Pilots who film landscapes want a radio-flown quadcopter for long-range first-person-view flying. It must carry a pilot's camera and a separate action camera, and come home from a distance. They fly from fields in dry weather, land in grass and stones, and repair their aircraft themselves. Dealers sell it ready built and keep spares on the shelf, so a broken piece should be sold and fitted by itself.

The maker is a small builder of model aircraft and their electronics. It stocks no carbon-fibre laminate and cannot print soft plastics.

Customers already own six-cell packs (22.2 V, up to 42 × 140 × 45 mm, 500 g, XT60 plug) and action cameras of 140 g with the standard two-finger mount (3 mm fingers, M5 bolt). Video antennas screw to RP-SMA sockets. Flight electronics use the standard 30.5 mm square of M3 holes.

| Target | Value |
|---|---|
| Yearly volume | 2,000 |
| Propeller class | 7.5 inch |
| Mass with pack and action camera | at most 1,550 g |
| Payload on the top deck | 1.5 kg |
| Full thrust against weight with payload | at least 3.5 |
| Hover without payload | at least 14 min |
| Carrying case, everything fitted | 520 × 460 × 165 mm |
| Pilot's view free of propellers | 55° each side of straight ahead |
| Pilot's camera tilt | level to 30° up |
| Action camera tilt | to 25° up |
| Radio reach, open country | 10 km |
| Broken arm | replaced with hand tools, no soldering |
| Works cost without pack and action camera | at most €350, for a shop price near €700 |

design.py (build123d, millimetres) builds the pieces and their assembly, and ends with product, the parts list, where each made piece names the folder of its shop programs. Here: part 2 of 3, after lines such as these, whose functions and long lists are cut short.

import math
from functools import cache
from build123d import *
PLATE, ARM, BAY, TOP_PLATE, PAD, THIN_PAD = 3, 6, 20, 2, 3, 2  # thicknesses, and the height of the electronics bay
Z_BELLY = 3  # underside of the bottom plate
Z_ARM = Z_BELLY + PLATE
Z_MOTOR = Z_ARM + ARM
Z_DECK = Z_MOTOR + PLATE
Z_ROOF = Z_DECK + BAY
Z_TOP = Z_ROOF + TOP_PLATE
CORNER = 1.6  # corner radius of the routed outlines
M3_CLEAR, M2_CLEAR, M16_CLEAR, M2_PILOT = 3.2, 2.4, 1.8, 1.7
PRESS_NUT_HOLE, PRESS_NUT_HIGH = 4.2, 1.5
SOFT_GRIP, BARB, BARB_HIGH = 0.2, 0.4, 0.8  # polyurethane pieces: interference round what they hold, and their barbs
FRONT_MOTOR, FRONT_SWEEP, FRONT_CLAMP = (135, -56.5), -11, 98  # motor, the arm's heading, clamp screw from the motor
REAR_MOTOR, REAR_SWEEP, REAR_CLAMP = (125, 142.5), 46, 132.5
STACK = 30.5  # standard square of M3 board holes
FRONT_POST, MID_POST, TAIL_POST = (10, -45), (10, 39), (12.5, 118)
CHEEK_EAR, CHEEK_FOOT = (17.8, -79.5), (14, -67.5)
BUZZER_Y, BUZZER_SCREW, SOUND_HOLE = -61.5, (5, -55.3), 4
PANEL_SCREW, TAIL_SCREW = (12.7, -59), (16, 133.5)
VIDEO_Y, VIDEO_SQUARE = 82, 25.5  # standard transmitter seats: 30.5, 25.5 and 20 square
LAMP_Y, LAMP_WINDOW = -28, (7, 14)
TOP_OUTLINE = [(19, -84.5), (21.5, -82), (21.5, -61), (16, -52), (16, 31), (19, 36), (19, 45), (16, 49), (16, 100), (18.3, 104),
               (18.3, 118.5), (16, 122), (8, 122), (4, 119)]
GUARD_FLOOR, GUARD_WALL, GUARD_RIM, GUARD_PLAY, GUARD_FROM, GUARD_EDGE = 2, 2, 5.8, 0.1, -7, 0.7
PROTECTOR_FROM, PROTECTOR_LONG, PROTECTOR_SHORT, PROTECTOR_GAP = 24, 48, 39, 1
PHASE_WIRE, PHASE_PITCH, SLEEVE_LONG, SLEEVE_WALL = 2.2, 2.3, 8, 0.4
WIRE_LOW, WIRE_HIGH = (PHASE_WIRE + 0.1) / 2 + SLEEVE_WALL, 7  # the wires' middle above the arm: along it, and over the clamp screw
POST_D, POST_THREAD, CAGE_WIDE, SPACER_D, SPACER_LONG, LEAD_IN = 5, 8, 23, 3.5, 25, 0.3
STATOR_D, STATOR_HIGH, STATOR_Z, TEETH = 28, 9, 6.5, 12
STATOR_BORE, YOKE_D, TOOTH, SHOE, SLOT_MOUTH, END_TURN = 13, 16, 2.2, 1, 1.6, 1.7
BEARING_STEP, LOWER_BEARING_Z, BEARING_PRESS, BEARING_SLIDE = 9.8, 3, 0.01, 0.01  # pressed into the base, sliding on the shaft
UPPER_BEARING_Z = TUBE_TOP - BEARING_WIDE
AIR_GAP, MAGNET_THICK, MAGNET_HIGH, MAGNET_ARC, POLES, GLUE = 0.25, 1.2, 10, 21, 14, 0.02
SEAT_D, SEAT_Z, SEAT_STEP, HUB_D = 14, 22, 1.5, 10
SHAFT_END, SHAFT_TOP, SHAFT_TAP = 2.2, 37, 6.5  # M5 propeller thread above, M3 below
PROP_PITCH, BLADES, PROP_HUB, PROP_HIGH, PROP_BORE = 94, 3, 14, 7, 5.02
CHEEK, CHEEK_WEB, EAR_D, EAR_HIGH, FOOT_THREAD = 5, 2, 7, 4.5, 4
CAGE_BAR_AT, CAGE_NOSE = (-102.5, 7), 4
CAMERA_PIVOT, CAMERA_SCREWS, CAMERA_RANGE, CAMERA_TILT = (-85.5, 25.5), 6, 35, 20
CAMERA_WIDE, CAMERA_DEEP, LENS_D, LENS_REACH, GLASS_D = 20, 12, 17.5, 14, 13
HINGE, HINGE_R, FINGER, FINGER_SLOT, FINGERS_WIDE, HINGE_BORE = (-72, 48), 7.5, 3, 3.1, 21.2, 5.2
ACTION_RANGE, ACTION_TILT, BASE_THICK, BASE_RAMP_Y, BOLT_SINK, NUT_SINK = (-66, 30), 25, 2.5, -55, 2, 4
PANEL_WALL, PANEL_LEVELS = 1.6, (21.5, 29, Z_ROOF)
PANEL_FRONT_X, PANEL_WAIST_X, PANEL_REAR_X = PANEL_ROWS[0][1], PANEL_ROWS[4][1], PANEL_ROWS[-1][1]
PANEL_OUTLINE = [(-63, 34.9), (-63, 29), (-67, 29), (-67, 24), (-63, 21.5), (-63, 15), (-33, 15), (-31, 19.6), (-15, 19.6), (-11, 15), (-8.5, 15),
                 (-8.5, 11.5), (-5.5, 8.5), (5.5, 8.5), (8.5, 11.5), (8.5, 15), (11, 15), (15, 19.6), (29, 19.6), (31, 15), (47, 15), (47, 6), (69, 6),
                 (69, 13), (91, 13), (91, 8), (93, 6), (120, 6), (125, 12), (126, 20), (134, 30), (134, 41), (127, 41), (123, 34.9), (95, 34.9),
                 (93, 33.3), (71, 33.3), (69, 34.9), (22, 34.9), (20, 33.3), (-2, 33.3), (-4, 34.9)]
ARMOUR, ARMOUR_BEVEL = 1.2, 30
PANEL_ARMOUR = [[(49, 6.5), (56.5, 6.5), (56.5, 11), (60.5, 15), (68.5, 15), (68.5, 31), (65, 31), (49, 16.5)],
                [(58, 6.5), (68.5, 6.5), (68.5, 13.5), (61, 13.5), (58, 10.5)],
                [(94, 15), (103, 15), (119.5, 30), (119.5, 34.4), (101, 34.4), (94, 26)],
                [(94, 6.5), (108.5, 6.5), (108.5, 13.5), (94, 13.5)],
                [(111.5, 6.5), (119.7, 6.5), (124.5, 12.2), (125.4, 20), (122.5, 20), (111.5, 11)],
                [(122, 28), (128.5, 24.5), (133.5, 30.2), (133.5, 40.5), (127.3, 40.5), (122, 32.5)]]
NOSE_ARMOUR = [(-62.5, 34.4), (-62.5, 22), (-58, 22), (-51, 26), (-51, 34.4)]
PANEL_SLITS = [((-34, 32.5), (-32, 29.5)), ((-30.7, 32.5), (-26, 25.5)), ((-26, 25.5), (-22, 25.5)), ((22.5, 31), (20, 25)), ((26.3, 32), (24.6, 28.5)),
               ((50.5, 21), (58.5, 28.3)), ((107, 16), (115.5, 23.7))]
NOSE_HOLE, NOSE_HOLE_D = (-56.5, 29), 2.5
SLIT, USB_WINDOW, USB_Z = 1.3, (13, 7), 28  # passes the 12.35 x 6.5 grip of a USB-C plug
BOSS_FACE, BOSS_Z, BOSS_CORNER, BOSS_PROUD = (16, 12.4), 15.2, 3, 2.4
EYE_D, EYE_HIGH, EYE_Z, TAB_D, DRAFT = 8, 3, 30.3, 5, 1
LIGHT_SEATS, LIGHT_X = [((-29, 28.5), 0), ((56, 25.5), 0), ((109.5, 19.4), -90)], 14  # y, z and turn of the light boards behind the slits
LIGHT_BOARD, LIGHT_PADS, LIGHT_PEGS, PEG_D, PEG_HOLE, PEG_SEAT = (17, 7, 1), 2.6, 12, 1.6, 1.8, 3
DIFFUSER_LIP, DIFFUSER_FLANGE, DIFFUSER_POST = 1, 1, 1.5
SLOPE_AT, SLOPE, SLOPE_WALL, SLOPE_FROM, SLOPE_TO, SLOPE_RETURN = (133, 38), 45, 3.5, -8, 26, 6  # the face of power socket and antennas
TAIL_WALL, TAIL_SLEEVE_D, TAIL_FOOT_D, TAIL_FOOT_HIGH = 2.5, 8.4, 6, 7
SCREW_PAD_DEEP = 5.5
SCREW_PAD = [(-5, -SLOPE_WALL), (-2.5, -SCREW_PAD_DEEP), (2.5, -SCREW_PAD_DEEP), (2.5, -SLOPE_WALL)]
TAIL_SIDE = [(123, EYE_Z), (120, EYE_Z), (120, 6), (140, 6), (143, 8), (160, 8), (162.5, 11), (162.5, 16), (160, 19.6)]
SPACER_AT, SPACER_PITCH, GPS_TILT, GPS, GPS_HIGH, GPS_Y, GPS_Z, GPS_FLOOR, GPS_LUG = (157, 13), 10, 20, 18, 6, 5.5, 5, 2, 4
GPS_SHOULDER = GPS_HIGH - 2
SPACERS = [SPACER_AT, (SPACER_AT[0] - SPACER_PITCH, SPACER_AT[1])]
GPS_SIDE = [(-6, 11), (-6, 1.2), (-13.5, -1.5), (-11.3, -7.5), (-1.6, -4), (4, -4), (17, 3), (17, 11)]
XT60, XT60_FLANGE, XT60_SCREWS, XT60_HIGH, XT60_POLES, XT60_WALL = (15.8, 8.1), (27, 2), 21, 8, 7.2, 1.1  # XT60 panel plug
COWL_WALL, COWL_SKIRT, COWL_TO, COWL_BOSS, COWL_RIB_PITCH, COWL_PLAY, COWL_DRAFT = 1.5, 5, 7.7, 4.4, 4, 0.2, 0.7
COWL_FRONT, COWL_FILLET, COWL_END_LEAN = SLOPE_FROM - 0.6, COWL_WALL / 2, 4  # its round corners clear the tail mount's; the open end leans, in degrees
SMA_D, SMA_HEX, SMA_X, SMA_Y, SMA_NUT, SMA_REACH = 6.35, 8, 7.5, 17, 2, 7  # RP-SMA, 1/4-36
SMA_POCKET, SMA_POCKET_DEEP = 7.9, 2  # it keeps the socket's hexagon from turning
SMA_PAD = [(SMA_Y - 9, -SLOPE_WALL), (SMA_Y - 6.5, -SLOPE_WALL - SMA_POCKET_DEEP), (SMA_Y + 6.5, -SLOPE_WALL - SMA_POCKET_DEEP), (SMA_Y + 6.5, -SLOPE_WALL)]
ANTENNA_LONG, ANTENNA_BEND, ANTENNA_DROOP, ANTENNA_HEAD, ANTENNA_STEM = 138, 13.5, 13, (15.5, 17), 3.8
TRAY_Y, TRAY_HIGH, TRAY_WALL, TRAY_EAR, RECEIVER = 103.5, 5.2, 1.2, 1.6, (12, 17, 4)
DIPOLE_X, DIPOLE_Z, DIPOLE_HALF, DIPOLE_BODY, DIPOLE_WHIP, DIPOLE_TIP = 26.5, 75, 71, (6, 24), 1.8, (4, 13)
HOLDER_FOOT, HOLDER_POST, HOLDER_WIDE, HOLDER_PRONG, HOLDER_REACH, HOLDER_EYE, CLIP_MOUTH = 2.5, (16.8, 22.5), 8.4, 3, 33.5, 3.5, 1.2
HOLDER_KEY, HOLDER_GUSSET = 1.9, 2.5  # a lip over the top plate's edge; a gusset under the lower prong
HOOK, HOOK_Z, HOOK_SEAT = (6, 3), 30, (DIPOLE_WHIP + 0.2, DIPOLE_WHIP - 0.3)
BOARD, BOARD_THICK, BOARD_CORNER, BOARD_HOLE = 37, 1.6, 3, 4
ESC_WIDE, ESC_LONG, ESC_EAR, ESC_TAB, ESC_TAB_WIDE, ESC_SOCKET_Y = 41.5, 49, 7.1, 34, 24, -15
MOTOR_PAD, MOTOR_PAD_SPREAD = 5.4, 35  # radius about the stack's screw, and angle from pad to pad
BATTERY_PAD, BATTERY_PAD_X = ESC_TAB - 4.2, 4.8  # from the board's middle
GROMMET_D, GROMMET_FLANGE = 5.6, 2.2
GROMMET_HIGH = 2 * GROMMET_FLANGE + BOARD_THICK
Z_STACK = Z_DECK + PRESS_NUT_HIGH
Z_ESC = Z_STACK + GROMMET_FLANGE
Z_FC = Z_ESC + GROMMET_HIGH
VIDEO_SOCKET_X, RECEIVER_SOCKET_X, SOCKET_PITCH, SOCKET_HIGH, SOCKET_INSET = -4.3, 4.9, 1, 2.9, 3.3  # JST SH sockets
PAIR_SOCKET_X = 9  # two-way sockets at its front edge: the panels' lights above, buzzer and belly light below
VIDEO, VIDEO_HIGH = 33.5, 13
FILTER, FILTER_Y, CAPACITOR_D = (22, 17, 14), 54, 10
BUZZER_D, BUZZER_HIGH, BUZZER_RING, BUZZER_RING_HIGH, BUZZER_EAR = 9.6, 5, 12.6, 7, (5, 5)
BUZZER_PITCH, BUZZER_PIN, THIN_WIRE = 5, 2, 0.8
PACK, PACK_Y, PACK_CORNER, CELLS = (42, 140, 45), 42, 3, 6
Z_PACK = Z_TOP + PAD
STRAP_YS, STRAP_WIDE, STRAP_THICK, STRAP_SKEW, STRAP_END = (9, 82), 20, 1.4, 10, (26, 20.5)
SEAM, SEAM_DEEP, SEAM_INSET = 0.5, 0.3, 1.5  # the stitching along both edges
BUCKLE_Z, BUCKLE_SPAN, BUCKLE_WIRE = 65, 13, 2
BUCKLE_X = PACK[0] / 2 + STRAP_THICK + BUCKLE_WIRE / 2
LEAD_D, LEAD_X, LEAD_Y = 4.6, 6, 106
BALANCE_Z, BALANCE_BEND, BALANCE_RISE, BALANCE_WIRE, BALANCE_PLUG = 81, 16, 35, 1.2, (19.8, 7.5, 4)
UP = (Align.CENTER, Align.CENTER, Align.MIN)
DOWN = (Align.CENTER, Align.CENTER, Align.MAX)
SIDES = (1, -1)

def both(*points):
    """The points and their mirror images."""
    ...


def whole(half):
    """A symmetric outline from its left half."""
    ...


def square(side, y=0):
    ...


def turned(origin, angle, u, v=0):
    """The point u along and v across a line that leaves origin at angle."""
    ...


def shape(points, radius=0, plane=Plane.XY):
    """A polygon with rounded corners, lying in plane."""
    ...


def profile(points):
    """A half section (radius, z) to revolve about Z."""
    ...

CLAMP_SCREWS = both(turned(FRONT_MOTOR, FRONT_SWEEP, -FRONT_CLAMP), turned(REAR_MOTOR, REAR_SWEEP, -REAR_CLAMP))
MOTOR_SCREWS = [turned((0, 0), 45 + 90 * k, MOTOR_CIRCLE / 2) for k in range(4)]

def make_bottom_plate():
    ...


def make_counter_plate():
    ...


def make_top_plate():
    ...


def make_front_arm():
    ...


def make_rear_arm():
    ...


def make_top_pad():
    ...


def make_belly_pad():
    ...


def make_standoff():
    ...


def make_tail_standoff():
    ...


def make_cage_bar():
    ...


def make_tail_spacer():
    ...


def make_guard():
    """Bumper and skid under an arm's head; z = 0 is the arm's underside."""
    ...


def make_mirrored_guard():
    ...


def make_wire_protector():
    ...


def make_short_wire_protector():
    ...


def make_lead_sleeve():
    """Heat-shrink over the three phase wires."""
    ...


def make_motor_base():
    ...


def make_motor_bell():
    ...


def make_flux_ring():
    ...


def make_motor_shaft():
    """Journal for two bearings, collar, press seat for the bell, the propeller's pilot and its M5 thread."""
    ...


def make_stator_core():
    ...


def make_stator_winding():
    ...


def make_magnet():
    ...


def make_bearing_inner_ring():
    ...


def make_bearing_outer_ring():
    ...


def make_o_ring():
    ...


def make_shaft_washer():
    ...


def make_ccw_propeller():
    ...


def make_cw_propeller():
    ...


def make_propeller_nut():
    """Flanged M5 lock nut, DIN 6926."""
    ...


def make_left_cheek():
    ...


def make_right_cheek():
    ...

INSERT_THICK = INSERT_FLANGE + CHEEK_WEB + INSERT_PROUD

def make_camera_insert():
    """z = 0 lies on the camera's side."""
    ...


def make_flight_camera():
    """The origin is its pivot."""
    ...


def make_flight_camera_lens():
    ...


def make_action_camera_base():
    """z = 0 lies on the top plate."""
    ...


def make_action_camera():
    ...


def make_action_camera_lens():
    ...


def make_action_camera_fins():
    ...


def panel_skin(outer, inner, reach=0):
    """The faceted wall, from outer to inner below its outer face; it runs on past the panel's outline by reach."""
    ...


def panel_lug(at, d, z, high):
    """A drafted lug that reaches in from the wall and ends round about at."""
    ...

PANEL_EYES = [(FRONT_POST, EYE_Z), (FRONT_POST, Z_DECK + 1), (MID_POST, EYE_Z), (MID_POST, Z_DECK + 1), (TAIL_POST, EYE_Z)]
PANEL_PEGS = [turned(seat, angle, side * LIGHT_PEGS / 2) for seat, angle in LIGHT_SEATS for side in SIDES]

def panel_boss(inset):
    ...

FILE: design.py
@cache
def side_panel():
    with BuildPart() as inside:  # eyes for the standoffs, the screw tab and the light boards' pegs
        for at, z in PANEL_EYES:
            add(panel_lug(at, EYE_D, z, EYE_HIGH))
        add(panel_lug(PANEL_SCREW, TAB_D, Z_DECK, 5))
        with Locations(Plane.YZ.offset(LIGHT_X)):
            with Locations(*PANEL_PEGS):
                Cone(PEG_SEAT / 2, PEG_SEAT / 2 + 0.25, 12, align=UP)
                Cylinder(PEG_D / 2, LIGHT_BOARD[2] + 0.5, align=DOWN)
        add(panel_skin(PANEL_WALL / 2, -20), mode=Mode.SUBTRACT)
    with BuildPart() as panel:
        add(panel_skin(0, PANEL_WALL))
        extrude(shape(PANEL_OUTLINE, plane=Plane.YZ), amount=40, mode=Mode.INTERSECT)
        for plate in PANEL_ARMOUR:
            extrude(shape(plate, plane=Plane.YZ.offset(PANEL_REAR_X)), amount=ARMOUR, taper=ARMOUR_BEVEL)
        extrude(shape(NOSE_ARMOUR, plane=Plane.YZ.offset(PANEL_FRONT_X)), amount=ARMOUR / 2, taper=ARMOUR_BEVEL)
        extrude(shape(panel_boss(0), plane=Plane.YZ.offset(PANEL_WAIST_X)), amount=BOSS_PROUD, taper=20)
        extrude(shape(panel_boss(PANEL_WALL), plane=Plane.YZ.offset(PANEL_WAIST_X - PANEL_WALL)), amount=BOSS_PROUD, taper=20, mode=Mode.SUBTRACT)
        with BuildSketch(Plane.YZ):
            with Locations((0, USB_Z)):
                RectangleRounded(*USB_WINDOW, 1.8)
            with Locations(NOSE_HOLE):
                Circle(NOSE_HOLE_D / 2)
            for a, b in PANEL_SLITS:
                SlotCenterPoint(((a[0] + b[0]) / 2, (a[1] + b[1]) / 2), b, SLIT)
        extrude(amount=40, mode=Mode.SUBTRACT)
        add(inside.part)
        with Locations(FRONT_POST, MID_POST, TAIL_POST):
            Cylinder(POST_D / 2 + 0.1, Z_TOP, align=UP, mode=Mode.SUBTRACT)
        with Locations(PANEL_SCREW):
            Cylinder(M2_PILOT / 2, Z_TOP, align=UP, mode=Mode.SUBTRACT)
    return panel.part


def whip_seat(bore, mouth):
    """A keyhole round the dipole's whip; it opens forward, away from the propeller."""
    with BuildSketch() as seat:
        Circle(bore / 2)
        Rectangle(mouth, HOLDER_WIDE, align=(Align.CENTER, Align.MAX))
    return seat.sketch


def make_left_panel():
    """With the hook that holds the dipole's whip under the propeller's plane"""
    wide, high = HOOK
    with BuildPart() as panel:
        add(side_panel())
        with BuildSketch(Plane.YZ.offset(PANEL_REAR_X)):
            with Locations((TAIL_POST[1], HOOK_Z)):
                RectangleRounded(wide, high, 0.6)
        extrude(amount=DIPOLE_X + wide / 2 - PANEL_REAR_X, taper=DRAFT)
        extrude(whip_seat(*HOOK_SEAT).moved(Pos(DIPOLE_X, TAIL_POST[1], HOOK_Z)), amount=high, both=True, mode=Mode.SUBTRACT)
    return panel.part


def make_right_panel():
    with BuildPart() as panel:
        add(mirror(side_panel(), Plane.YZ, mode=Mode.PRIVATE))
    return panel.part


def make_light_board():
    long, wide, thick = LIGHT_BOARD
    with BuildPart() as board:
        with BuildSketch():
            RectangleRounded(long, wide, 1)
        extrude(amount=thick)
        with Locations(*both((LIGHT_PEGS / 2, 0))):
            Hole(PEG_HOLE / 2)
    return board.part


def make_light_diffuser():
    """A window in the belly; z = 0 is the bottom plate's upper face."""
    wide, long = LAMP_WINDOW
    with BuildPart() as diffuser:
        with BuildSketch():
            RectangleRounded(wide + 2 * DIFFUSER_LIP, long + 2 * DIFFUSER_LIP, CORNER)
        extrude(amount=DIFFUSER_FLANGE)
        with BuildSketch():
            RectangleRounded(wide, long, CORNER)
        extrude(amount=-PLATE)
        with BuildSketch(Plane.XY.offset(-PLATE)):
            RectangleRounded(wide + 2 * BARB, long + 2 * BARB, CORNER + BARB)
        extrude(amount=-BARB_HIGH, taper=35)
        with Locations((0, LIGHT_PEGS / 2, DIFFUSER_FLANGE), (0, -LIGHT_PEGS / 2, DIFFUSER_FLANGE)):
            Cylinder(PEG_SEAT / 2, DIFFUSER_POST, align=UP)
            Cylinder(PEG_HOLE / 2, DIFFUSER_POST + LIGHT_BOARD[2], align=UP)
            with Locations((0, 0, DIFFUSER_POST + LIGHT_BOARD[2])):
                Cone(PEG_HOLE / 2 + BARB - 0.1, PEG_D / 2 - 0.1, BARB_HIGH, align=UP)
    return diffuser.part


# ================================================================ tail
SLOPE_PLANE = Plane(Pos(0, *SLOPE_AT) * Rot(-SLOPE, 0, 0))
TAIL_WIDE = SPACER_LONG + 2 * TAIL_WALL
XT60_WINDOW, SLOPE_HOLES = [side + 0.3 for side in XT60], [((XT60_SCREWS / 2, 0), M2_PILOT, SCREW_PAD_DEEP), ((SMA_X, SMA_Y), 6.5, SLOPE_WALL)]


def on_slope(down, out):
    """y and z of a point that lies down the tail's slope and out from it."""
    return turned(SLOPE_AT, -SLOPE, down, out)


def xt60_outline(grow=0):
    w, h = XT60[0] / 2 + grow, XT60[1] / 2 + grow
    return shape([(w, -h), (w, h), (2.4 - w, h), (-w, h - 2.4), (-w, 2.4 - h), (2.4 - w, -h)])


def make_tail_mount():
    """Two sleeves and side walls under a ridge roof that carries the power plug and the antenna sockets."""
    ridge = [on_slope(SLOPE_TO, 0), on_slope(SLOPE_FROM, 0), on_slope(SLOPE_FROM, -SLOPE_RETURN)]
    lining = [on_slope(SLOPE_FROM + 3, -SLOPE_RETURN), on_slope(SLOPE_FROM + 3, -SLOPE_WALL), on_slope(SLOPE_TO, -SLOPE_WALL)]
    with BuildPart() as mount:
        extrude(shape(ridge + lining, plane=Plane.YZ), amount=SPACER_LONG / 2, both=True)
        for x in (SPACER_LONG / 2, -TAIL_WIDE / 2):
            extrude(shape(TAIL_SIDE + ridge, plane=Plane.YZ.offset(x)), amount=TAIL_WALL)
        for x in (XT60_WINDOW[0] / 2, -SPACER_LONG / 2):  # thicker under the power plug's screws
            extrude(shape([on_slope(*p) for p in SCREW_PAD], plane=Plane.YZ.offset(x)), amount=(SPACER_LONG - XT60_WINDOW[0]) / 2)
        extrude(shape([on_slope(*p) for p in SMA_PAD], plane=Plane.YZ), amount=SPACER_LONG / 2, both=True)
        with BuildSketch(SLOPE_PLANE.offset(-SLOPE_WALL)):
            with Locations(*both((SMA_X, SMA_Y))):
                RegularPolygon(SMA_POCKET / 2, 6, major_radius=False, rotation=30)
        extrude(amount=-SMA_POCKET_DEEP, mode=Mode.SUBTRACT)
        with Locations(*[(x, y, Z_ARM) for x, y in both(TAIL_POST)]):
            Cylinder(TAIL_SLEEVE_D / 2, EYE_Z - Z_ARM, align=UP)
            Cylinder(POST_D / 2, EYE_Z - Z_ARM, align=UP, mode=Mode.SUBTRACT)
        with Locations(*[(x, y, Z_ARM) for x, y in both(TAIL_SCREW)]):
            Cylinder(TAIL_FOOT_D / 2, TAIL_FOOT_HIGH, align=UP)
            Cylinder(M2_PILOT / 2, TAIL_FOOT_HIGH - 1, align=UP, mode=Mode.SUBTRACT)
        with Locations(SLOPE_PLANE):
            Box(*XT60_WINDOW, SLOPE_WALL, align=DOWN, mode=Mode.SUBTRACT)
            for at, d, deep in SLOPE_HOLES:
                with Locations(*both(at)):
                    Cylinder(d / 2, deep, align=DOWN, mode=Mode.SUBTRACT)
        with BuildSketch(Plane.YZ):
            with Locations(*SPACERS):
                Circle(M2_CLEAR / 2)
        extrude(amount=TAIL_WIDE / 2, both=True, mode=Mode.SUBTRACT)
    return mount.part


def cowl_end(z):
    """y of the cowl's open end."""
    return COWL_TO - (z + COWL_SKIRT) * math.tan(math.radians(COWL_END_LEAN))


def make_plug_cowl():
    """The ribbed cover of the power plug; z = 0 is the tail's slope."""
    wide, front = TAIL_WIDE + 2 * COWL_PLAY, COWL_FRONT
    with BuildPart() as hollow:
        with BuildSketch(Plane.XY.offset(-COWL_SKIRT)):
            with Locations((0, front)):
                Rectangle(wide, 30, align=(Align.CENTER, Align.MIN))
        extrude(amount=COWL_SKIRT + XT60_HIGH - COWL_WALL, taper=COWL_DRAFT)
        fillet(hollow.edges().filter_by(lambda e: e.center().Z > 0 and e.center().Y < 2 * COWL_TO), COWL_FILLET)
    with BuildPart() as cowl:
        for z, wall in ((-COWL_SKIRT, COWL_WALL), (XT60_HIGH, COWL_WALL - 0.25)):
            w, y, c = wide / 2 + wall, front - wall, 1.2
            add(shape([(w, cowl_end(z)), (w, y + c), (w - c, y), (c - w, y), (-w, y + c), (-w, cowl_end(z))], plane=Plane.XY.offset(z)))
        loft()
        chamfer(cowl.edges().group_by(Axis.Z)[-1].filter_by(lambda e: e.center().Y < cowl_end(XT60_HIGH) - 1), 0.7)
        add(hollow.part, mode=Mode.SUBTRACT)
        with BuildSketch(Plane.XY.offset(-COWL_SKIRT)):
            with Locations((0, front - COWL_WALL)):
                with GridLocations(COWL_RIB_PITCH, 0, 4, 1):
                    Rectangle(COWL_RIB_PITCH - 1.2, 1.2)
        extrude(amount=COWL_SKIRT + XT60_HIGH - 1.5, taper=DRAFT)
        with Locations(*[(x, 0, XT60_FLANGE[1]) for x in (XT60_SCREWS / 2, -XT60_SCREWS / 2)]):
            Cone(COWL_BOSS / 2, COWL_BOSS / 2 + 0.1, XT60_HIGH - XT60_FLANGE[1], align=UP)
            Hole(M2_CLEAR / 2)
        extrude(xt60_outline(0.2).moved(Pos(0, 0, XT60_HIGH - COWL_WALL)), amount=COWL_WALL, mode=Mode.SUBTRACT)
    return cowl.part


GPS_BORES = [(0, *turned((0, 0), GPS_TILT, -u)) for u in (0, SPACER_PITCH)]


def make_gps_holder():
    """It sits on two spacers; the origin is the rear one's middle. Two barbs reach over the module's shoulders."""
    half = (GPS - SOFT_GRIP) / 2
    with BuildPart() as holder:
        extrude(shape(GPS_SIDE, 1, Plane.YZ), amount=SPACER_LONG / 2, both=True)
        pocket = [(half, 0), (half, GPS_SHOULDER), (half - BARB, GPS_SHOULDER), (half - BARB, GPS_SHOULDER + BARB_HIGH), (half + BARB, GPS_HIGH)]
        extrude(shape(whole(pocket), plane=Plane.XZ.shift_origin((0, 0, GPS_Z)).offset(-GPS_Y)), amount=half, both=True, mode=Mode.SUBTRACT)
        with Locations((0, GPS_Y, GPS_Z - GPS_FLOOR)):
            Box(SPACER_LONG - 2 * GPS_LUG, 40, 12, align=DOWN, mode=Mode.SUBTRACT)
        with Locations((0, GPS_Y - 4, GPS_Z)):
            Box(8, 6, GPS_FLOOR, align=DOWN, mode=Mode.SUBTRACT)  # way for the lead
        with Locations(*GPS_BORES):
            Cylinder(SPACER_D / 2, SPACER_LONG, rotation=(0, 90, 0), mode=Mode.SUBTRACT)
    return holder.part


def make_gps_module():
    with BuildPart() as module:
        Box(GPS, GPS, GPS_SHOULDER, align=UP)
        with BuildSketch():
            RectangleRounded(GPS - 2, GPS - 2, 1.5)  # patch antenna
        extrude(amount=GPS_HIGH)
    return module.part


def make_power_socket():
    """XT60 panel plug with its flange on z = 0."""
    with BuildPart() as socket:
        with BuildSketch():
            SlotOverall(XT60_FLANGE[0], XT60[1])
        extrude(amount=XT60_FLANGE[1])
        extrude(xt60_outline().moved(Pos(0, 0, -SLOPE_WALL - 1)), amount=XT60_HIGH + SLOPE_WALL + 1)
        extrude(xt60_outline(-XT60_WALL).moved(Pos(0, 0, 1)), amount=XT60_HIGH, mode=Mode.SUBTRACT)
        with Locations(*both((XT60_POLES / 2, 0))):
            Cylinder(2.2, 8, align=DOWN)  # solder cups
            Cylinder(1.75, XT60_HIGH - 1, align=UP)  # pins
        with Locations(*both((XT60_SCREWS / 2, 0))):
            Hole(M2_CLEAR / 2)
    return socket.part


def make_battery_plug():
    with BuildPart() as plug:
        extrude(xt60_outline(-XT60_WALL).moved(Pos(0, 0, 1)), amount=XT60_HIGH)
        extrude(xt60_outline().moved(Pos(0, 0, XT60_HIGH)), amount=XT60_HIGH)
        with Locations(*both((XT60_POLES / 2, 0))):
            Cylinder(1.75, XT60_HIGH - 0.5, align=UP, mode=Mode.SUBTRACT)
    return plug.part


def hexagon(flats, z0, z1):
    with BuildPart() as prism:
        with BuildSketch(Plane.XY.offset(z0)):
            RegularPolygon(flats / 2, 6, major_radius=False)
        extrude(amount=z1 - z0)
    return prism.part


def make_antenna_socket():
    """RP-SMA bulkhead jack; z = 0 is the wall's outer face."""
    with BuildPart() as socket:
        add(hexagon(SMA_HEX, -SLOPE_WALL - SMA_POCKET_DEEP, -SLOPE_WALL))
        revolve(profile([(0, -SLOPE_WALL - 6), (1.5, -SLOPE_WALL - 6), (1.5, -SLOPE_WALL), (SMA_D / 2, -SLOPE_WALL), (SMA_D / 2, SMA_REACH), (0, SMA_REACH)]))
    return socket.part


def make_antenna_nut():
    with BuildPart() as nut:
        add(hexagon(SMA_HEX, 0, SMA_NUT))
        Hole(SMA_D / 2)
    return nut.part


def make_video_antenna():
    """Its semi-rigid stem is bent toward +x above the plug."""
    knee, (head_d, head_high), r, top = SMA_REACH + 2, ANTENNA_HEAD, ANTENNA_STEM / 2, ANTENNA_LONG
    neck = top - head_high
    with BuildPart() as stem:
        revolve(profile([(0, 0), (3.6, 0), (3.6, 8), (2.6, 16), (2.6, 26), (r, 27), (r, neck - 17), (2.4, neck - 16), (2.4, neck - 3), (3.4, neck - 2), (3.4, neck),
                         (head_d / 2 - 0.7, neck), (head_d / 2, neck + 0.7), (head_d / 2, top - 1), (head_d / 2 - 1, top), (0, top)]))
    with BuildPart() as antenna:
        add(hexagon(SMA_HEX, SMA_NUT + 0.5, knee + 1))
        with Locations(Pos(0, 0, knee) * Rot(0, ANTENNA_BEND, 0)):
            add(stem.part)
        Cylinder(SMA_D / 2, SMA_REACH, align=UP, mode=Mode.SUBTRACT)
    return antenna.part


def make_receiver_tray():
    """z = 0 lies under the top plate, which shuts the receiver in."""
    wide, long, high = RECEIVER
    with BuildPart() as tray:
        with BuildSketch():
            for side in SIDES:
                x, y = side * TAIL_POST[0], TAIL_POST[1]
                add(shape([(side * wide / 2, TRAY_Y), (side * (wide / 2 + 2 * TRAY_WALL), TRAY_Y), (x + side * 2, y - 3), (x - side * 3.5, y), (side * wide / 2, y - 6)]))
                with Locations((x, y)):
                    Circle(EYE_D / 2)
                    Circle(POST_D / 2, mode=Mode.SUBTRACT)
        extrude(amount=-TRAY_EAR)
        with Locations((0, TRAY_Y)):
            Box(wide + 2 * TRAY_WALL, long + 2 * TRAY_WALL, TRAY_HIGH, align=DOWN)
            Box(wide, long, high, align=DOWN, mode=Mode.SUBTRACT)
            Box(wide - 7, long + 2 * TRAY_WALL, high, align=DOWN, mode=Mode.SUBTRACT)  # ways for lead and coax
            Box(wide - 4, long - 8, TRAY_HIGH, align=DOWN, mode=Mode.SUBTRACT)
    return tray.part


def make_receiver():
    with BuildPart() as receiver:
        Box(*RECEIVER, align=DOWN)
        fillet(receiver.edges().filter_by(Axis.Y), 0.8)
    return receiver.part


PRONG_ZS = [DIPOLE_Z + side * (DIPOLE_BODY[1] + HOLDER_PRONG) / 2 for side in SIDES]


def make_dipole_holder():
    """The origin is its screw, on the top plate."""
    x0, x1, reach, whip, edge = (x - TAIL_POST[0] for x in (*HOLDER_POST, HOLDER_REACH, DIPOLE_X, TOP_OUTLINE[-4][0]))
    with BuildPart() as holder:
        with BuildSketch():
            Circle(HOLDER_WIDE / 2)
            Rectangle(x1, HOLDER_WIDE, align=(Align.MIN, Align.CENTER))
        extrude(amount=HOLDER_FOOT)
        with BuildSketch():
            with Locations(((x0 + x1) / 2, 0)):
                Rectangle(x1 - x0, HOLDER_WIDE)
        extrude(amount=PRONG_ZS[0] + HOLDER_PRONG / 2 - Z_TOP)
        chamfer(holder.edges().group_by(Axis.Z)[-1].sort_by(Axis.X)[0], 2)
        extrude(shape([(edge, 0), (edge, -HOLDER_KEY), (x1, -HOLDER_KEY), (x1 + HOLDER_GUSSET, PRONG_ZS[1] - Z_TOP), (x1, PRONG_ZS[1] - Z_TOP)], plane=Plane.XZ),
                amount=HOLDER_WIDE / 2, both=True)
        for z in PRONG_ZS:
            extrude(shape([(x1, -HOLDER_WIDE / 2), (reach - 1, -3), (reach, -2), (reach, 2), (reach - 1, 3), (x1, HOLDER_WIDE / 2)],
                          plane=Plane.XY.offset(z - Z_TOP)), amount=HOLDER_PRONG / 2, both=True)
        Hole(M3_CLEAR / 2)
        extrude(whip_seat(DIPOLE_WHIP, CLIP_MOUTH).moved(Pos(whip, 0)), amount=DIPOLE_Z, mode=Mode.SUBTRACT)  # the whip snaps in
        with Locations((0, 0, DIPOLE_Z - Z_TOP)):
            Cylinder(HOLDER_EYE / 2, 2 * x1, rotation=(0, 90, 0), mode=Mode.SUBTRACT)  # way for the coax
    return holder.part


def make_dipole():
    (body, body_long), (tip, tip_long), r = DIPOLE_BODY, DIPOLE_TIP, DIPOLE_WHIP / 2
    half = [(body / 2, body_long / 4), (body / 2 - 1, body_long / 2), (r, body_long / 2), (r, DIPOLE_HALF - tip_long), (tip / 2, DIPOLE_HALF - tip_long + 0.5),
            (tip / 2, DIPOLE_HALF - 0.7), (tip / 2 - 0.7, DIPOLE_HALF), (0, DIPOLE_HALF)]
    with BuildPart() as dipole:
        revolve(profile([*half, *[(x, -z) for x, z in reversed(half)]]))
    return dipole.part


# ================================================================ electronics
def make_speed_controller():
    """Four motor ears and a battery tab."""
    with BuildPart() as board:
        with BuildSketch() as outline:
            Rectangle(ESC_WIDE, STACK)
            Rectangle(STACK, ESC_LONG)
            with Locations(*square(STACK)):
                Circle(ESC_EAR)
            Rectangle(ESC_TAB_WIDE, ESC_TAB, align=(Align.CENTER, Align.MIN))
            fillet(outline.vertices().filter_by(lambda v: abs(v.X) < STACK / 2 + ESC_EAR - 0.1), 0.8)
        extrude(amount=BOARD_THICK)
        with Locations(*square(STACK)):
            Hole(BOARD_HOLE / 2)
    return board.part


def motor_pad(side, end, lane):
    """One of the three holes in an ear of the speed controller; the lanes -1, 0 and 1 run anticlockwise."""
    return turned((side * STACK / 2, end * STACK / 2), 90 * end - 45 * side * end + lane * MOTOR_PAD_SPREAD, MOTOR_PAD)


def make_flight_controller():
    with BuildPart() as board:
        with BuildSketch():
            RectangleRounded(BOARD, BOARD, BOARD_CORNER)
        extrude(amount=BOARD_THICK)
        with Locations(*square(STACK)):
            Hole(BOARD_HOLE / 2)
    return board.part


def make_grommet():
    r, neck, f, h = GROMMET_D / 2, BOARD_HOLE / 2, GROMMET_FLANGE, GROMMET_HIGH
    with BuildPart() as grommet:
        revolve(profile([(1.5, 0), (r, 0), (r, f), (neck, f), (neck, h - f), (r, h - f), (r, h), (1.5, h)]))
    return grommet.part


def make_video_transmitter():
    with BuildPart() as case:
        with BuildSketch():
            RectangleRounded(VIDEO, VIDEO, 3)
        extrude(amount=VIDEO_HIGH)
        chamfer(case.edges().group_by(Axis.Z)[-1], 0.8)
        with Locations((0, 0, VIDEO_HIGH)):
            with GridLocations(3, 0, 7, 1):
                Box(1.2, VIDEO - 12, 0.8, align=DOWN, mode=Mode.SUBTRACT)
        with Locations(*square(VIDEO_SQUARE)):
            Cylinder(1.6 / 2, 8, align=UP, mode=Mode.SUBTRACT)  # M1.6
    return case.part


def make_spark_filter():
    """Anti-spark module: its electronics below, a lying capacitor, and the terminal board on top."""
    wide, long, high = FILTER
    with BuildPart() as module:
        Box(wide, long, high - CAPACITOR_D - 1, align=UP)
        with Locations((0, 0, high - 1.6 - CAPACITOR_D / 2 + 0.2)):
            Cylinder(CAPACITOR_D / 2, wide - 2, rotation=(0, 90, 0))
        with Locations((0, 0, high)):
            Box(wide - 6, long, 1.6, align=DOWN)
    return module.part


def make_buzzer_holder():
    ears = [(x, y - BUZZER_Y) for x, y in both(BUZZER_SCREW)]
    with BuildPart() as holder:
        Cylinder(BUZZER_RING / 2, BUZZER_RING_HIGH, align=UP)
        with Locations(*ears):
            Cylinder(BUZZER_EAR[0] / 2, BUZZER_EAR[1], align=UP)
            Hole(M2_PILOT / 2)
        Cylinder((BUZZER_D - SOFT_GRIP) / 2, BUZZER_HIGH, align=UP, mode=Mode.SUBTRACT)
        Hole(BUZZER_D / 2 - 2 * BARB)  # the ledge keeps the buzzer down
    return holder.part


def make_buzzer():
    with BuildPart() as buzzer:
        Cylinder(BUZZER_D / 2, BUZZER_HIGH, align=UP)
        Cylinder(1, 1, align=UP, mode=Mode.SUBTRACT)
        with Locations(*[(side * BUZZER_PITCH / 2, 0, BUZZER_HIGH) for side in SIDES]):
            Cylinder(0.4, BUZZER_PIN, align=UP)
    return buzzer.part

# ================================================================ battery
def make_battery():
    wide, long, high = PACK
    with BuildPart() as pack:
        Box(wide, long, high, align=UP)
        fillet(pack.edges(), PACK_CORNER)
        with Locations(*[(side * (wide / 2 + 5.8), 0, k * high / CELLS) for side in SIDES for k in range(1, CELLS)]):
            Cylinder(6, long, rotation=(90, 0, 0), mode=Mode.SUBTRACT)  # the wrap sinks in between the cells
    return pack.part


def make_balance_lead():
    """JST XH, seven ways, on its flat lead; the origin is where this leaves the pack's rear face."""
    bend, (wide, long, high) = BALANCE_BEND, BALANCE_PLUG
    with BuildPart() as lead:
        with BuildLine(Plane.YZ) as way:
            CenterArc((0, bend), bend, -90, BALANCE_RISE)
        with BuildSketch(Plane.XZ):
            with GridLocations(BALANCE_WIRE - 0.1, 0, CELLS + 1, 1):
                Circle(BALANCE_WIRE / 2)
        sweep(path=way.line)
        with Locations(Pos(0, 0, bend) * Rot(BALANCE_RISE, 0, 0) * Pos(0, long / 2, -bend)):
            Box(wide, long, high)
            with Locations((0, 0, high / 2)):
                with GridLocations(wide - 4.8, 0, 2, 1):
                    Box(1, long, 1.2)
    return lead.part


def make_strap():
    """Round pack and top plate, through the buckle and back down; z is the airframe's."""
    half, top, edge, t = PACK[0] / 2, Z_PACK + PACK[2], TOP_OUTLINE[3][0], STRAP_THICK
    bars = [(BUCKLE_X, BUCKLE_Z + side * BUCKLE_SPAN / 2) for side in SIDES]
    eye, (end_x, end_z), fold = BUCKLE_WIRE / 2 + t, STRAP_END, bars[1][1]
    with BuildSketch() as held:
        add(shape(whole([(edge + 0.4, Z_ROOF), (half, Z_PACK + 0.6), (half, top)])))
        fillet(held.vertices().group_by(Axis.Y)[-1], PACK_CORNER)
    with BuildPart() as tail:
        extrude(shape([(half + t, fold), (half + t, Z_PACK), (end_x, end_z + 4), (end_x, end_z), (end_x + t, end_z), (end_x + t, end_z + 4.3),
                       (half + 2 * t + 0.3, Z_PACK + 0.3), (half + 2 * t + 0.3, fold - 8), (BUCKLE_X + eye, fold)], plane=Plane.XZ), amount=STRAP_WIDE * 2, both=True)
        skew = (fold - end_z) * math.tan(math.radians(STRAP_SKEW))
        extrude(shape([(-STRAP_WIDE / 2, fold), (skew - STRAP_WIDE / 2, end_z), (skew + STRAP_WIDE / 2, end_z), (STRAP_WIDE / 2, fold)], plane=Plane.YZ),
                amount=2 * end_x, mode=Mode.INTERSECT)
    with BuildPart() as strap:
        with BuildSketch(Plane.XZ):
            add(held.sketch)
            offset(amount=t)
            add(held.sketch, mode=Mode.SUBTRACT)
            with Locations((BUCKLE_X, BUCKLE_Z)):
                Rectangle(4 * eye, BUCKLE_SPAN, mode=Mode.SUBTRACT)
            add(shape([(half + t, bars[0][1]), (BUCKLE_X + eye, bars[0][1]), (half + 2 * t, bars[0][1] + 5), (half + 2 * t, top - PACK_CORNER), (half + t, top - PACK_CORNER)]))
            with Locations(*bars):
                Circle(eye - 0.05)
        extrude(amount=STRAP_WIDE / 2, both=True)
        for side in SIDES:
            with BuildSketch(Plane.XZ.offset(side * (STRAP_WIDE / 2 - SEAM_INSET))):
                add(offset(held.sketch, t + 0.1, mode=Mode.PRIVATE))
                add(offset(held.sketch, t - SEAM_DEEP, mode=Mode.PRIVATE), mode=Mode.SUBTRACT)
                with Locations((half, Z_PACK + 2)):
                    Rectangle(4 * half, top, align=(Align.MAX, Align.MIN), mode=Mode.INTERSECT)
                with Locations((half + 2 * t - SEAM_DEEP, bars[0][1] + 2)):
                    Rectangle(1, top, align=(Align.MIN, Align.MIN))
            extrude(amount=SEAM / 2, both=True, mode=Mode.SUBTRACT)
        add(tail.part)
        with Locations(*[(x, 0, z) for x, z in bars]):
            Cylinder(BUCKLE_WIRE / 2, 2 * STRAP_WIDE, rotation=(90, 0, 0), mode=Mode.SUBTRACT)
    return strap.part


def make_buckle():
    long = STRAP_WIDE + BUCKLE_WIRE + 2
    with BuildPart() as buckle:
        with BuildSketch(Plane.YZ, mode=Mode.PRIVATE) as loop:
            RectangleRounded(long, BUCKLE_SPAN, 1.8)
        with BuildSketch(Plane.XY.shift_origin((0, long / 2, 0))):
            Circle(BUCKLE_WIRE / 2)
        sweep(path=loop.sketch.wire())
    return buckle.part


# ================================================================ screws and nuts
BUTTON_HEADS = {3: (5.7, 1.65, 2), 5: (9.5, 2.75, 3)}  # ISO 7380: head, its height, key
CAP_HEADS = {1.6: (3, 1.6, 1.5), 2: (3.8, 2, 1.5)}  # ISO 4762


def button_screw(d, long, flange=0):
    head, high, key = BUTTON_HEADS[d]
    with BuildPart() as screw:
        with BuildSketch(Plane.XZ):
            with BuildLine():
                Polyline((0.7 * key, high), (0, high), (0, -long), (0.38 * d, -long), (d / 2, 0.12 * d - long), (d / 2, 0), (head / 2, 0), (head / 2, 0.15 * high))
                RadiusArc((head / 2, 0.15 * high), (0.7 * key, high), -0.55 * head)
            make_face()
        revolve()
        if flange:
            Cylinder(flange / 2, 0.6, align=UP)
        add(hexagon(key, 0.4 * high, high), mode=Mode.SUBTRACT)
    return screw.part


def cap_screw(d, long):
    head, high, key = CAP_HEADS[d]
    with BuildPart() as screw:
        Cylinder(head / 2, high, align=UP)
        Cylinder(d / 2, long, align=DOWN)
        add(hexagon(key, high / 2, high), mode=Mode.SUBTRACT)
    return screw.part


def tapping_screw(long):
    with BuildPart() as screw:
        revolve(profile([(0, -long), (0.2, -long), (1.1, 1.8 - long), (1.1, 0), (2.1, 0), (2.1, 1), (1.4, 1.8), (0, 1.8)]))
        with Locations((0, 0, 1.8)):
            for angle in (0, 90):
                Box(2.2, 0.5, 1, rotation=(0, 0, angle), align=DOWN, mode=Mode.SUBTRACT)
    return screw.part


def make_press_nut():
    with BuildPart() as nut:
        Cylinder(6.3 / 2, PRESS_NUT_HIGH, align=UP)
        Cylinder(PRESS_NUT_HOLE / 2, 0.9, align=DOWN)
        Hole(3 / 2)
    return nut.part


def make_stack_nut():
    with BuildPart() as nut:
        add(hexagon(5.5, 0, 2.4))
        revolve(profile([(0, 2.4), (2.6, 2.4), (2.6, 3.5), (2.2, 4), (0, 4)]))
        Hole(3 / 2)
    return nut.part


def make_hinge_nut():
    with BuildPart() as nut:
        add(hexagon(8, 0, 4.7))
        Hole(5 / 2)
    return nut.part


# ================================================================ places
# front left, front right, rear left, rear right: the motor's seat, with x outward along the arm
ARMS = [(side, motor, sweep, clamp) for motor, sweep, clamp in ((FRONT_MOTOR, FRONT_SWEEP, FRONT_CLAMP), (REAR_MOTOR, REAR_SWEEP, REAR_CLAMP)) for side in SIDES]
MOTORS = [Pos(side * x, y, Z_MOTOR) * Rot(0, 0, sweep if side > 0 else 180 - sweep) for side, (x, y), sweep, _ in ARMS]
ROTORS = ["front left rotor", "front right rotor", "rear left rotor", "rear right rotor"]
CLOCKWISE, ANTICLOCKWISE, PROP_ANGLES = (0, 3), (1, 2), (35, -25, -20, 40)
FLIP = Rot(180, 0, 0)
CAMERA = Pos(0, *CAMERA_PIVOT) * Rot(-CAMERA_TILT, 0, 0)
ACTION = Pos(0, *HINGE) * Rot(-ACTION_TILT, 0, 0)
TAIL = SLOPE_PLANE.location
GPS_SEAT = Pos(0, *SPACER_AT) * Rot(-GPS_TILT, 0, 0)
LIGHTS = [*[Plane((side * (LIGHT_X - LIGHT_BOARD[2]), *seat), x_dir=(0, *turned((0, 0), angle, side)), z_dir=(side, 0, 0)).location
            for side in SIDES for seat, angle in LIGHT_SEATS],
          Plane((0, LAMP_Y, Z_ARM + DIFFUSER_FLANGE + DIFFUSER_POST + LIGHT_BOARD[2]), x_dir=(0, 1, 0), z_dir=(0, 0, -1)).location]


def from_below(points, z):
    return [Pos(x, y, z) * FLIP for x, y in points]


def from_above(points, z):
    return [Pos(x, y, z) for x, y in points]


def from_sides(x, y, z):
    return [Pos(side * x, y, z) * Rot(0, side * 90, 0) for side in SIDES]


if __name__ == "__main__":
    front_arm, rear_arm, guard, mirrored_guard = make_front_arm(), make_rear_arm(), make_guard(), make_mirrored_guard()
    standoff, tail_standoff, press_nut, grommet, stack_nut = make_standoff(), make_tail_standoff(), make_press_nut(), make_grommet(), make_stack_nut()
    motor_base, bell, flux_ring, shaft, magnet = make_motor_base(), make_motor_bell(), make_flux_ring(), make_motor_shaft(), make_magnet()
    core, winding, inner_ring, outer_ring = make_stator_core(), make_stator_winding(), make_bearing_inner_ring(), make_bearing_outer_ring()
    o_ring, washer, propeller_nut, ccw, cw = make_o_ring(), make_shaft_washer(), make_propeller_nut(), make_ccw_propeller(), make_cw_propeller()
    long_protector, short_protector, sleeve = make_wire_protector(), make_short_wire_protector(), make_lead_sleeve()
    insert, light, strap, buckle = make_camera_insert(), make_light_board(), make_strap(), make_buckle()
    antenna, antenna_socket, antenna_nut, spacer = make_video_antenna(), make_antenna_socket(), make_antenna_nut(), make_tail_spacer()
    m3 = {long: button_screw(3, long) for long in (5, 6, 8, 11, 14, 16, 30)}
    flanged, m2, m16, tapping, long_tapping = button_screw(3, 8, 7), cap_screw(2, 6), cap_screw(1.6, 10), tapping_screw(8), tapping_screw(13)
    turn_over = Pos(0, 0, Z_MOTOR) * Rot(0, 180, 0)
    bearings = [m * Pos(0, 0, z) for m in MOTORS for z in (LOWER_BEARING_Z, UPPER_BEARING_Z)]
    sleeves = [m * Pos(u, 0, z) for m, (*_, clamp) in zip(MOTORS, ARMS) for u, z in ((SLEEVE_LONG / 2 + 0.5 - PROTECTOR_FROM, WIRE_LOW), (-clamp, WIRE_HIGH))]
    sockets = [TAIL * Pos(side * SMA_X, SMA_Y) for side in SIDES]
    pear_seat = Pos(0, *CAMERA_PIVOT) * Rot(-CAMERA_RANGE / 2, 0, 0)

    assembly = Compound(children=[
        Pos(0, 0, Z_BELLY) * make_bottom_plate(),  # Bottom plate-1
        *[place * front_arm for place in (Pos(0, 0, Z_ARM), turn_over)],  # Front arm
        *[place * rear_arm for place in (Pos(0, 0, Z_ARM), turn_over)],  # Rear arm
        Pos(0, 0, Z_MOTOR) * make_counter_plate(),  # Counter plate-1
        Pos(0, 0, Z_ROOF) * make_top_plate(),  # Top plate-1
        *[place * press_nut for place in from_above(square(STACK) + CLAMP_SCREWS, Z_DECK)],  # Press nut
        *[place * m3[30] for place in from_below(square(STACK), Z_BELLY)],  # Stack screw
        *[place * m3[14] for place in from_below(CLAMP_SCREWS, Z_BELLY)],  # Arm screw
        *[place * standoff for place in from_above(both(FRONT_POST, MID_POST), Z_DECK)],  # Standoff
        *[place * m3[16] for place in from_below(both(FRONT_POST, MID_POST), Z_BELLY)],  # Standoff screw
        *[place * tail_standoff for place in from_above(both(TAIL_POST), Z_ARM)],  # Tail standoff
        *[place * m3[8] for place in from_below(both(TAIL_POST), Z_BELLY)],  # Tail screw
        *[place * m3[6] for place in from_above([*both(MID_POST), both(TAIL_POST)[1]], Z_TOP)],  # Top screw
        *[place * flanged for place in from_above(both(CHEEK_EAR, FRONT_POST), Z_TOP + BASE_THICK) + from_above([TAIL_POST], Z_TOP + HOLDER_FOOT)],  # Flanged screw
        *[MOTORS[k] * Pos(0, 0, -ARM) * guard for k in CLOCKWISE],  # Guard
        *[MOTORS[k] * Pos(0, 0, -ARM) * mirrored_guard for k in ANTICLOCKWISE],  # Mirrored guard
        *[m * place * m3[11] for m in MOTORS for place in from_below(MOTOR_SCREWS, -ARM - GUARD_FLOOR)],  # Motor screw
        *[m * motor_base for m in MOTORS],  # Motor base
        *[m * core for m in MOTORS],  # Stator core
        *[m * winding for m in MOTORS],  # Stator winding
        *[place * outer_ring for place in bearings],  # Bearing outer ring
        *[place * inner_ring for place in bearings],  # Bearing inner ring
        *[m * shaft for m in MOTORS],  # Motor shaft
        *[m * bell for m in MOTORS],  # Motor bell
        *[m * flux_ring for m in MOTORS],  # Flux ring
        *[m * Rot(0, 0, k * 360 / POLES - MAGNET_ARC / 2) * magnet for m in MOTORS for k in range(POLES)],  # Magnet
        *[m * Pos(0, 0, (SHAFT_END + LOWER_BEARING_Z) / 2) * o_ring for m in MOTORS],  # O-ring
        *[m * Pos(0, 0, SHAFT_END) * FLIP * washer for m in MOTORS],  # Shaft washer
        *[m * Pos(0, 0, SHAFT_END - 0.5) * FLIP * m3[5] for m in MOTORS],  # Shaft screw
        *[MOTORS[k] * Pos(0, 0, SEAT_Z) * Rot(0, 0, PROP_ANGLES[k]) * cw for k in CLOCKWISE],  # CW propeller
        *[MOTORS[k] * Pos(0, 0, SEAT_Z) * Rot(0, 0, PROP_ANGLES[k]) * ccw for k in ANTICLOCKWISE],  # CCW propeller
        *[m * Pos(0, 0, SEAT_Z + PROP_HIGH) * propeller_nut for m in MOTORS],  # Propeller nut
        *[m * Pos(-PROTECTOR_FROM - PROTECTOR_LONG, 0) * long_protector for m in MOTORS],  # Wire protector
        *[m * Pos(-PROTECTOR_FROM - PROTECTOR_LONG - PROTECTOR_GAP - PROTECTOR_SHORT, 0) * short_protector for m in MOTORS[2:]],  # Short wire protector
        *[place * sleeve for place in sleeves],  # Lead sleeve
        make_left_cheek(),  # Left cheek-1
        make_right_cheek(),  # Right cheek-1
        Pos(-CAGE_WIDE / 2, *CAGE_BAR_AT) * Rot(0, 90, 0) * make_cage_bar(),  # Cage bar-1
        *[place * m3[11] for place in from_sides(CAGE_WIDE / 2 + CHEEK, *CAGE_BAR_AT)],  # Cage screw
        *[place * m3[6] for place in from_below(both(CHEEK_FOOT), Z_MOTOR)],  # Cheek screw
        *[pear_seat * Plane((side * CAMERA_WIDE / 2, 0, 0), x_dir=(0, side, 0), z_dir=(side, 0, 0)).location * insert for side in SIDES],  # Camera insert
        CAMERA * make_flight_camera(),  # Flight camera-1
        CAMERA * make_flight_camera_lens(),  # Flight camera lens-1
        *[CAMERA * place * m2 for z in (0, -CAMERA_SCREWS) for place in from_sides(CAMERA_WIDE / 2 + INSERT_THICK, 0, z)],  # Camera screw
        Pos(0, 0, Z_TOP) * make_action_camera_base(),  # Action camera base-1
        ACTION * make_action_camera(),  # Action camera-1
        ACTION * make_action_camera_fins(),  # Action camera fins-1
        ACTION * make_action_camera_lens(),  # Action camera lens-1
        Pos(FINGERS_WIDE / 2 - BOLT_SINK, *HINGE) * Rot(0, 90, 0) * button_screw(5, 20),  # Hinge bolt-1
        Pos(NUT_SINK - FINGERS_WIDE / 2, *HINGE) * Rot(0, -90, 0) * make_hinge_nut(),  # Hinge nut-1
        make_left_panel(),  # Left panel-1
        make_right_panel(),  # Right panel-1
        *[place * light for place in LIGHTS],  # Light board
        Pos(0, LAMP_Y, Z_ARM) * make_light_diffuser(),  # Light diffuser-1
        Pos(0, BUZZER_Y, Z_DECK) * make_buzzer_holder(),  # Buzzer holder-1
        Pos(0, BUZZER_Y, Z_DECK) * make_buzzer(),  # Buzzer-1
        *[place * tapping for place in from_below(both(BUZZER_SCREW, PANEL_SCREW), Z_MOTOR) + from_below(both(TAIL_SCREW), Z_BELLY)],  # Tapping screw
        *[place * grommet for z in (Z_STACK, Z_STACK + GROMMET_HIGH) for place in from_above(square(STACK), z)],  # Grommet
        Pos(0, 0, Z_ESC) * make_speed_controller(),  # Speed controller-1
        Pos(0, 0, Z_FC) * make_flight_controller(),  # Flight controller-1
        *[place * stack_nut for place in from_above(square(STACK), Z_STACK + 2 * GROMMET_HIGH)],  # Stack nut
        Pos(0, FILTER_Y, Z_ARM) * make_spark_filter(),  # Spark filter-1
        Pos(0, VIDEO_Y, Z_ARM) * make_video_transmitter(),  # Video transmitter-1
        *[place * m16 for place in from_below(square(VIDEO_SQUARE, VIDEO_Y), Z_BELLY)],  # Transmitter screw
        make_tail_mount(),  # Tail mount-1
        TAIL * make_power_socket(),  # Power socket-1
        TAIL * make_plug_cowl(),  # Plug cowl-1
        *[TAIL * place * long_tapping for place in from_above(both((XT60_SCREWS / 2, 0)), XT60_HIGH)],  # Cowl screw
        *[place * Rot(0, 0, 30) * antenna_socket for place in sockets],  # Antenna socket
        *[place * antenna_nut for place in sockets],  # Antenna nut
        *[place * Rot(0, 0, 90 - side * (90 - ANTENNA_DROOP)) * antenna for place, side in zip(sockets, SIDES)],  # Video antenna
        GPS_SEAT * make_gps_holder(),  # GPS holder-1
        GPS_SEAT * Pos(0, GPS_Y, GPS_Z) * make_gps_module(),  # GPS module-1
        *[Pos(-SPACER_LONG / 2, y, z) * Rot(0, 90, 0) * spacer for y, z in SPACERS],  # Tail spacer
        *[place * m2 for y, z in SPACERS for place in from_sides(TAIL_WIDE / 2, y, z)],  # Spacer screw
        Pos(0, 0, Z_ROOF) * make_receiver_tray(),  # Receiver tray-1
        Pos(0, TRAY_Y, Z_ROOF) * make_receiver(),  # Receiver-1
        Pos(*TAIL_POST, Z_TOP) * make_dipole_holder(),  # Dipole holder-1
        Pos(DIPOLE_X, TAIL_POST[1], DIPOLE_Z) * make_dipole(),  # Dipole-1
        Pos(0, 0, Z_TOP) * make_top_pad(),  # Top pad-1
        Pos(0, 0, Z_BELLY - THIN_PAD) * make_belly_pad(),  # Belly pad-1
        Pos(0, PACK_Y, Z_PACK) * make_battery(),  # Battery-1
        TAIL * make_battery_plug(),  # Battery plug-1
        Pos(0, PACK_Y + PACK[1] / 2, BALANCE_Z) * make_balance_lead(),  # Balance lead-1
        *[Pos(0, y, 0) * strap for y in STRAP_YS],  # Strap
        *[Pos(BUCKLE_X, y, BUCKLE_Z) * buckle for y in STRAP_YS],  # Buckle
    ])

    # ============================================================ product
    def names(piece, count, first=1):
        return [f"{piece}-{k}" for k in range(first, first + count)]

    def made(folder, material, finish, **more):
        return {"folder": folder, "material": material, "finish": finish, **more}

    def bought(name, material, finish, grams, **more):
        return {"bought": name, "material": material, "finish": finish, "grams": grams, **more}

    def standard(name, finish="blackened steel"):
        return {"bought": name, "finish": finish}

    def thread(d, pitch, start, end, male=False):
        return {"male": male, "d": d, "pitch": pitch, "from": list(start), "to": list(end)}

    def post_threads(long, d=3, pitch=0.5):
        return [thread(d, pitch, (0, 0, 0), (0, 0, POST_THREAD)), thread(d, pitch, (0, 0, long), (0, 0, long - POST_THREAD))]

    def cheek_threads(side):
        (ex, ey), (fx, fy) = CHEEK_EAR, CHEEK_FOOT
        return [thread(3, 0.5, (side * ex, ey, Z_ROOF), (side * ex, ey, Z_ROOF - EAR_HIGH)), thread(3, 0.5, (side * fx, fy, Z_DECK), (side * fx, fy, Z_DECK + FOOT_THREAD))]

    def at(place, x=0, y=0, z=0):
        return tuple((place * Pos(x, y, z)).position)

    def heading(place, x=0, y=0, z=1):
        return tuple(Vector(at(place, x, y, z)) - place.position)

    def cable(d, colour, points, first=None, last=None, body="frame"):
        """A cable through points; first and last are its headings at the ends."""
        p = [Vector(q) for q in points]
        ways = [(b - a).normalized() for a, b in zip(p, p[1:])]
        ways = [Vector(first) if first else ways[0], *[a + b for a, b in zip(ways, ways[1:])], Vector(last) if last else ways[-1]]
        return {"d": d, "finish": WIRES[colour], "through": [["frame" if k else body, list(q), list(w.normalized())] for k, (q, w) in enumerate(zip(p, ways))]}

    def put(copies, way=(0, 0, 1), travel=40, **more):
        return {"put": [copies] if isinstance(copies, str) else copies, "from": list(way), "travel": travel, **more}

    BELOW, LEFT, RIGHT, OUT = (0, 0, -1), (1, 0, 0), (-1, 0, 0), heading(TAIL)
    CARBON = ("phenolic laminate", "#1d1e20 plastic")
    ALLOY, BLACK, RED, ANODISED = "aluminium 7075-T6", "#222224 plastic", "#e01c24 plastic", "black anodised"
    STATOR, BEARING = "wound stator 2809, 12 slots, 1250 KV, 25.2 V 50 A", "BEARING 685"
    FLIGHT_CAMERA, ACTION_CAMERA = "digital FPV camera, 1/1.3 inch, 155 degrees", "self-powered action camera with finned cage and two-finger mount"
    STRAP = "battery strap 20 x 220, synthetic leather, with buckle"
    BATTERY = "lithium polymer pack 6S 22.2 V 3300 mAh 60C, with leads and balance plug"
    WIRES = {"black": "black rubber", "red": RED, "grey": "#8a8a8e plastic", "white": "white plastic"}

    kit_screw = bought("button head socket screw M3x11", "steel", "blackened steel", 0.7, threads=[thread(3, 0.5, (0, 0, 0), (0, 0, -11), True)])

    def rotor_parts(k):
        n = k + 1
        propeller = f"CW propeller-{CLOCKWISE.index(k) + 1}" if k in CLOCKWISE else f"CCW propeller-{ANTICLOCKWISE.index(k) + 1}"
        return [f"Motor bell-{n}", f"Motor shaft-{n}", f"Flux ring-{n}", *names("Magnet", POLES, k * POLES + 1), *names("Bearing inner ring", 2, 2 * k + 1),
                f"O-ring-{n}", f"Shaft washer-{n}", f"Shaft screw-{n}", f"Propeller nut-{n}", propeller]

    def motor_joins(k):
        n = k + 1
        return [[f"Stator core-{n}", f"Motor base-{n}", "glue"], [f"Motor shaft-{n}", f"Motor bell-{n}", "press"], [f"Flux ring-{n}", f"Motor bell-{n}", "glue"],
                *[[magnet, f"Flux ring-{n}", "glue"] for magnet in names("Magnet", POLES, k * POLES + 1)],
                *[[outer, f"Motor base-{n}", "press"] for outer in names("Bearing outer ring", 2, 2 * k + 1)]]

    def motor_steps(k):
        """The glued rotor is balanced to G6.3 with epoxy putty under the bell's rim. It slides into the bearings, and the O-ring preloads them."""
        n = k + 1
        lower, upper = ([f"Bearing outer ring-{b}", f"Bearing inner ring-{b}"] for b in (2 * k + 1, 2 * k + 2))
        return [{"group": f"rotor {n}", "steps": [{"put": [f"Motor bell-{n}"]}, put(f"Motor shaft-{n}", BELOW), put(f"Flux ring-{n}", BELOW),
                                                  put(names("Magnet", POLES, k * POLES + 1), BELOW)]},
                {"group": f"motor {n}", "steps": [{"put": [f"Motor base-{n}"]}, put(lower, BELOW), put(upper), put([f"Stator core-{n}", f"Stator winding-{n}"]),
                                                  put(f"@rotor {n}"), put(f"O-ring-{n}", BELOW), put(f"Shaft washer-{n}", BELOW), put(f"Shaft screw-{n}", BELOW)]}]

    def panel_steps(side, first):
        return {"group": f"{side.lower()} side", "steps": [{"put": [f"{side} panel-1"]},
                                                           put(names("Light board", len(LIGHT_SEATS), first), RIGHT if side == "Left" else LEFT)]}

    def phase_wire(k, lane):
        """It comes up insulated into its hole in the speed controller's ear and is soldered on top; a sleeve takes it over the clamp screw, the protector along the arm."""
        (side, motor, _, clamp), m, v = ARMS[k], MOTORS[k], lane * PHASE_PITCH
        end, half = math.copysign(1, motor[1]), SLEEVE_LONG / 2 + 0.5
        x, y = motor_pad(side, end, lane)
        return cable(PHASE_WIRE, "black", [(x, y, Z_ESC - 0.8), (x + 3 * side, y + 3 * end, Z_DECK + 2), *[at(m, u - clamp, v, WIRE_HIGH) for u in (-half, 0, half)],
                                           *[at(m, u, v, WIRE_LOW) for u in (18 - clamp, 21 - clamp, -PROTECTOR_FROM - 6, -PROTECTOR_FROM, SLEEVE_LONG - PROTECTOR_FROM, SLEEVE_LONG + 1.5 - PROTECTOR_FROM)],
                                           at(m, -9.5, v, STATOR_Z - END_TURN - PHASE_WIRE / 2)],
                     (side, end, -1.2), heading(m, 1, 0, 0.9))

    def battery_lead(side, colour):
        top, x, pole = Z_PACK + PACK[2], side * LEAD_X, side * XT60_POLES / 2
        return cable(LEAD_D, colour, [(x, LEAD_Y, top), (x, LEAD_Y + 18, top + 15), (x, 150, top - 6), at(TAIL, pole, -8, 2 * XT60_HIGH + 14), at(TAIL, pole, 0, 2 * XT60_HIGH)],
                     (0, 0.1, 1), heading(TAIL, 0, 0, -1))

    def power_wires(side, colour):
        x, z, d = side * XT60_POLES / 2, Z_ESC + BOARD_THICK + 2, 4
        return [cable(d, colour, [at(TAIL, x, 0, -8), (x, 110, z + 0.5), (x, 80, z), (x, FILTER_Y + 4, Z_ARM + FILTER[2] + d / 2)], heading(TAIL, 0, 0, -1), (0, -1, 0)),
                cable(d, colour, [(x, FILTER_Y - 4, Z_ARM + FILTER[2] + d / 2), (x, MID_POST[1], z), (side * BATTERY_PAD_X, BATTERY_PAD, z)])]

    def pair(starts, way, ends):
        """A red and a black wire, one above the other on their way."""
        return [cable(THIN_WIRE, colour, [start, *[(x, y, z + lane * THIN_WIRE / 2) for x, y, z in way], end])
                for colour, lane, start, end in zip(("red", "black"), SIDES[::-1], starts, ends)]

    def harness(colours, points, first=None, last=None):
        """Wires side by side, at the pitch of their socket."""
        return [cable(THIN_WIRE, colour, [(x + (k - (len(colours) - 1) / 2) * SOCKET_PITCH, y, z) for x, y, z in points], first, last) for k, colour in enumerate(colours)]

    def pair_socket(side, above):
        z = Z_FC_TOP + Z_SOCKET if above else Z_FC - Z_SOCKET
        return [(side * PAIR_SOCKET_X + (-way if above else way) * SOCKET_PITCH / 2, -EDGE, z) for way in SIDES]

    def light_pads(k):
        return [at(LIGHTS[k], 0, -side * LIGHT_PADS / 2, -THIN_WIRE / 2) for side in SIDES]

    def light_wires(k):
        """A panel's three boards are chained on the bench; the front one's lead has a loop of slack and a plug."""
        side, ((y, z), _) = SIDES[k // len(LIGHT_SEATS)], LIGHT_SEATS[k % len(LIGHT_SEATS)]
        if y < 0:
            return pair(pair_socket(side, True), [(side * 8.5, -22, 27.7), (side * 5, -31, 27.5), (side * 7, -37.5, 27.5), (side * 10.5, y - 4.5, z)], light_pads(k))
        if y < VIDEO_Y:
            return pair(light_pads(k - 1), [(side * 10.8, -25, 30.5), (side * 9.5, -18, 31.5), (side * 9.5, 0, 31.5), (side * 9.5, 22, 30.5), (side * 6, 33, 29), (side * 6, 44, 28.5),
                                            (side * 10, y - 3, 26.5)], light_pads(k))
        return pair(light_pads(k - 1), [(side * 11.5, VIDEO_Y - 16, 25.5), (side * 11.5, VIDEO_Y + 14, 24), (side * 10.5, y - 6, z + 1)], light_pads(k))
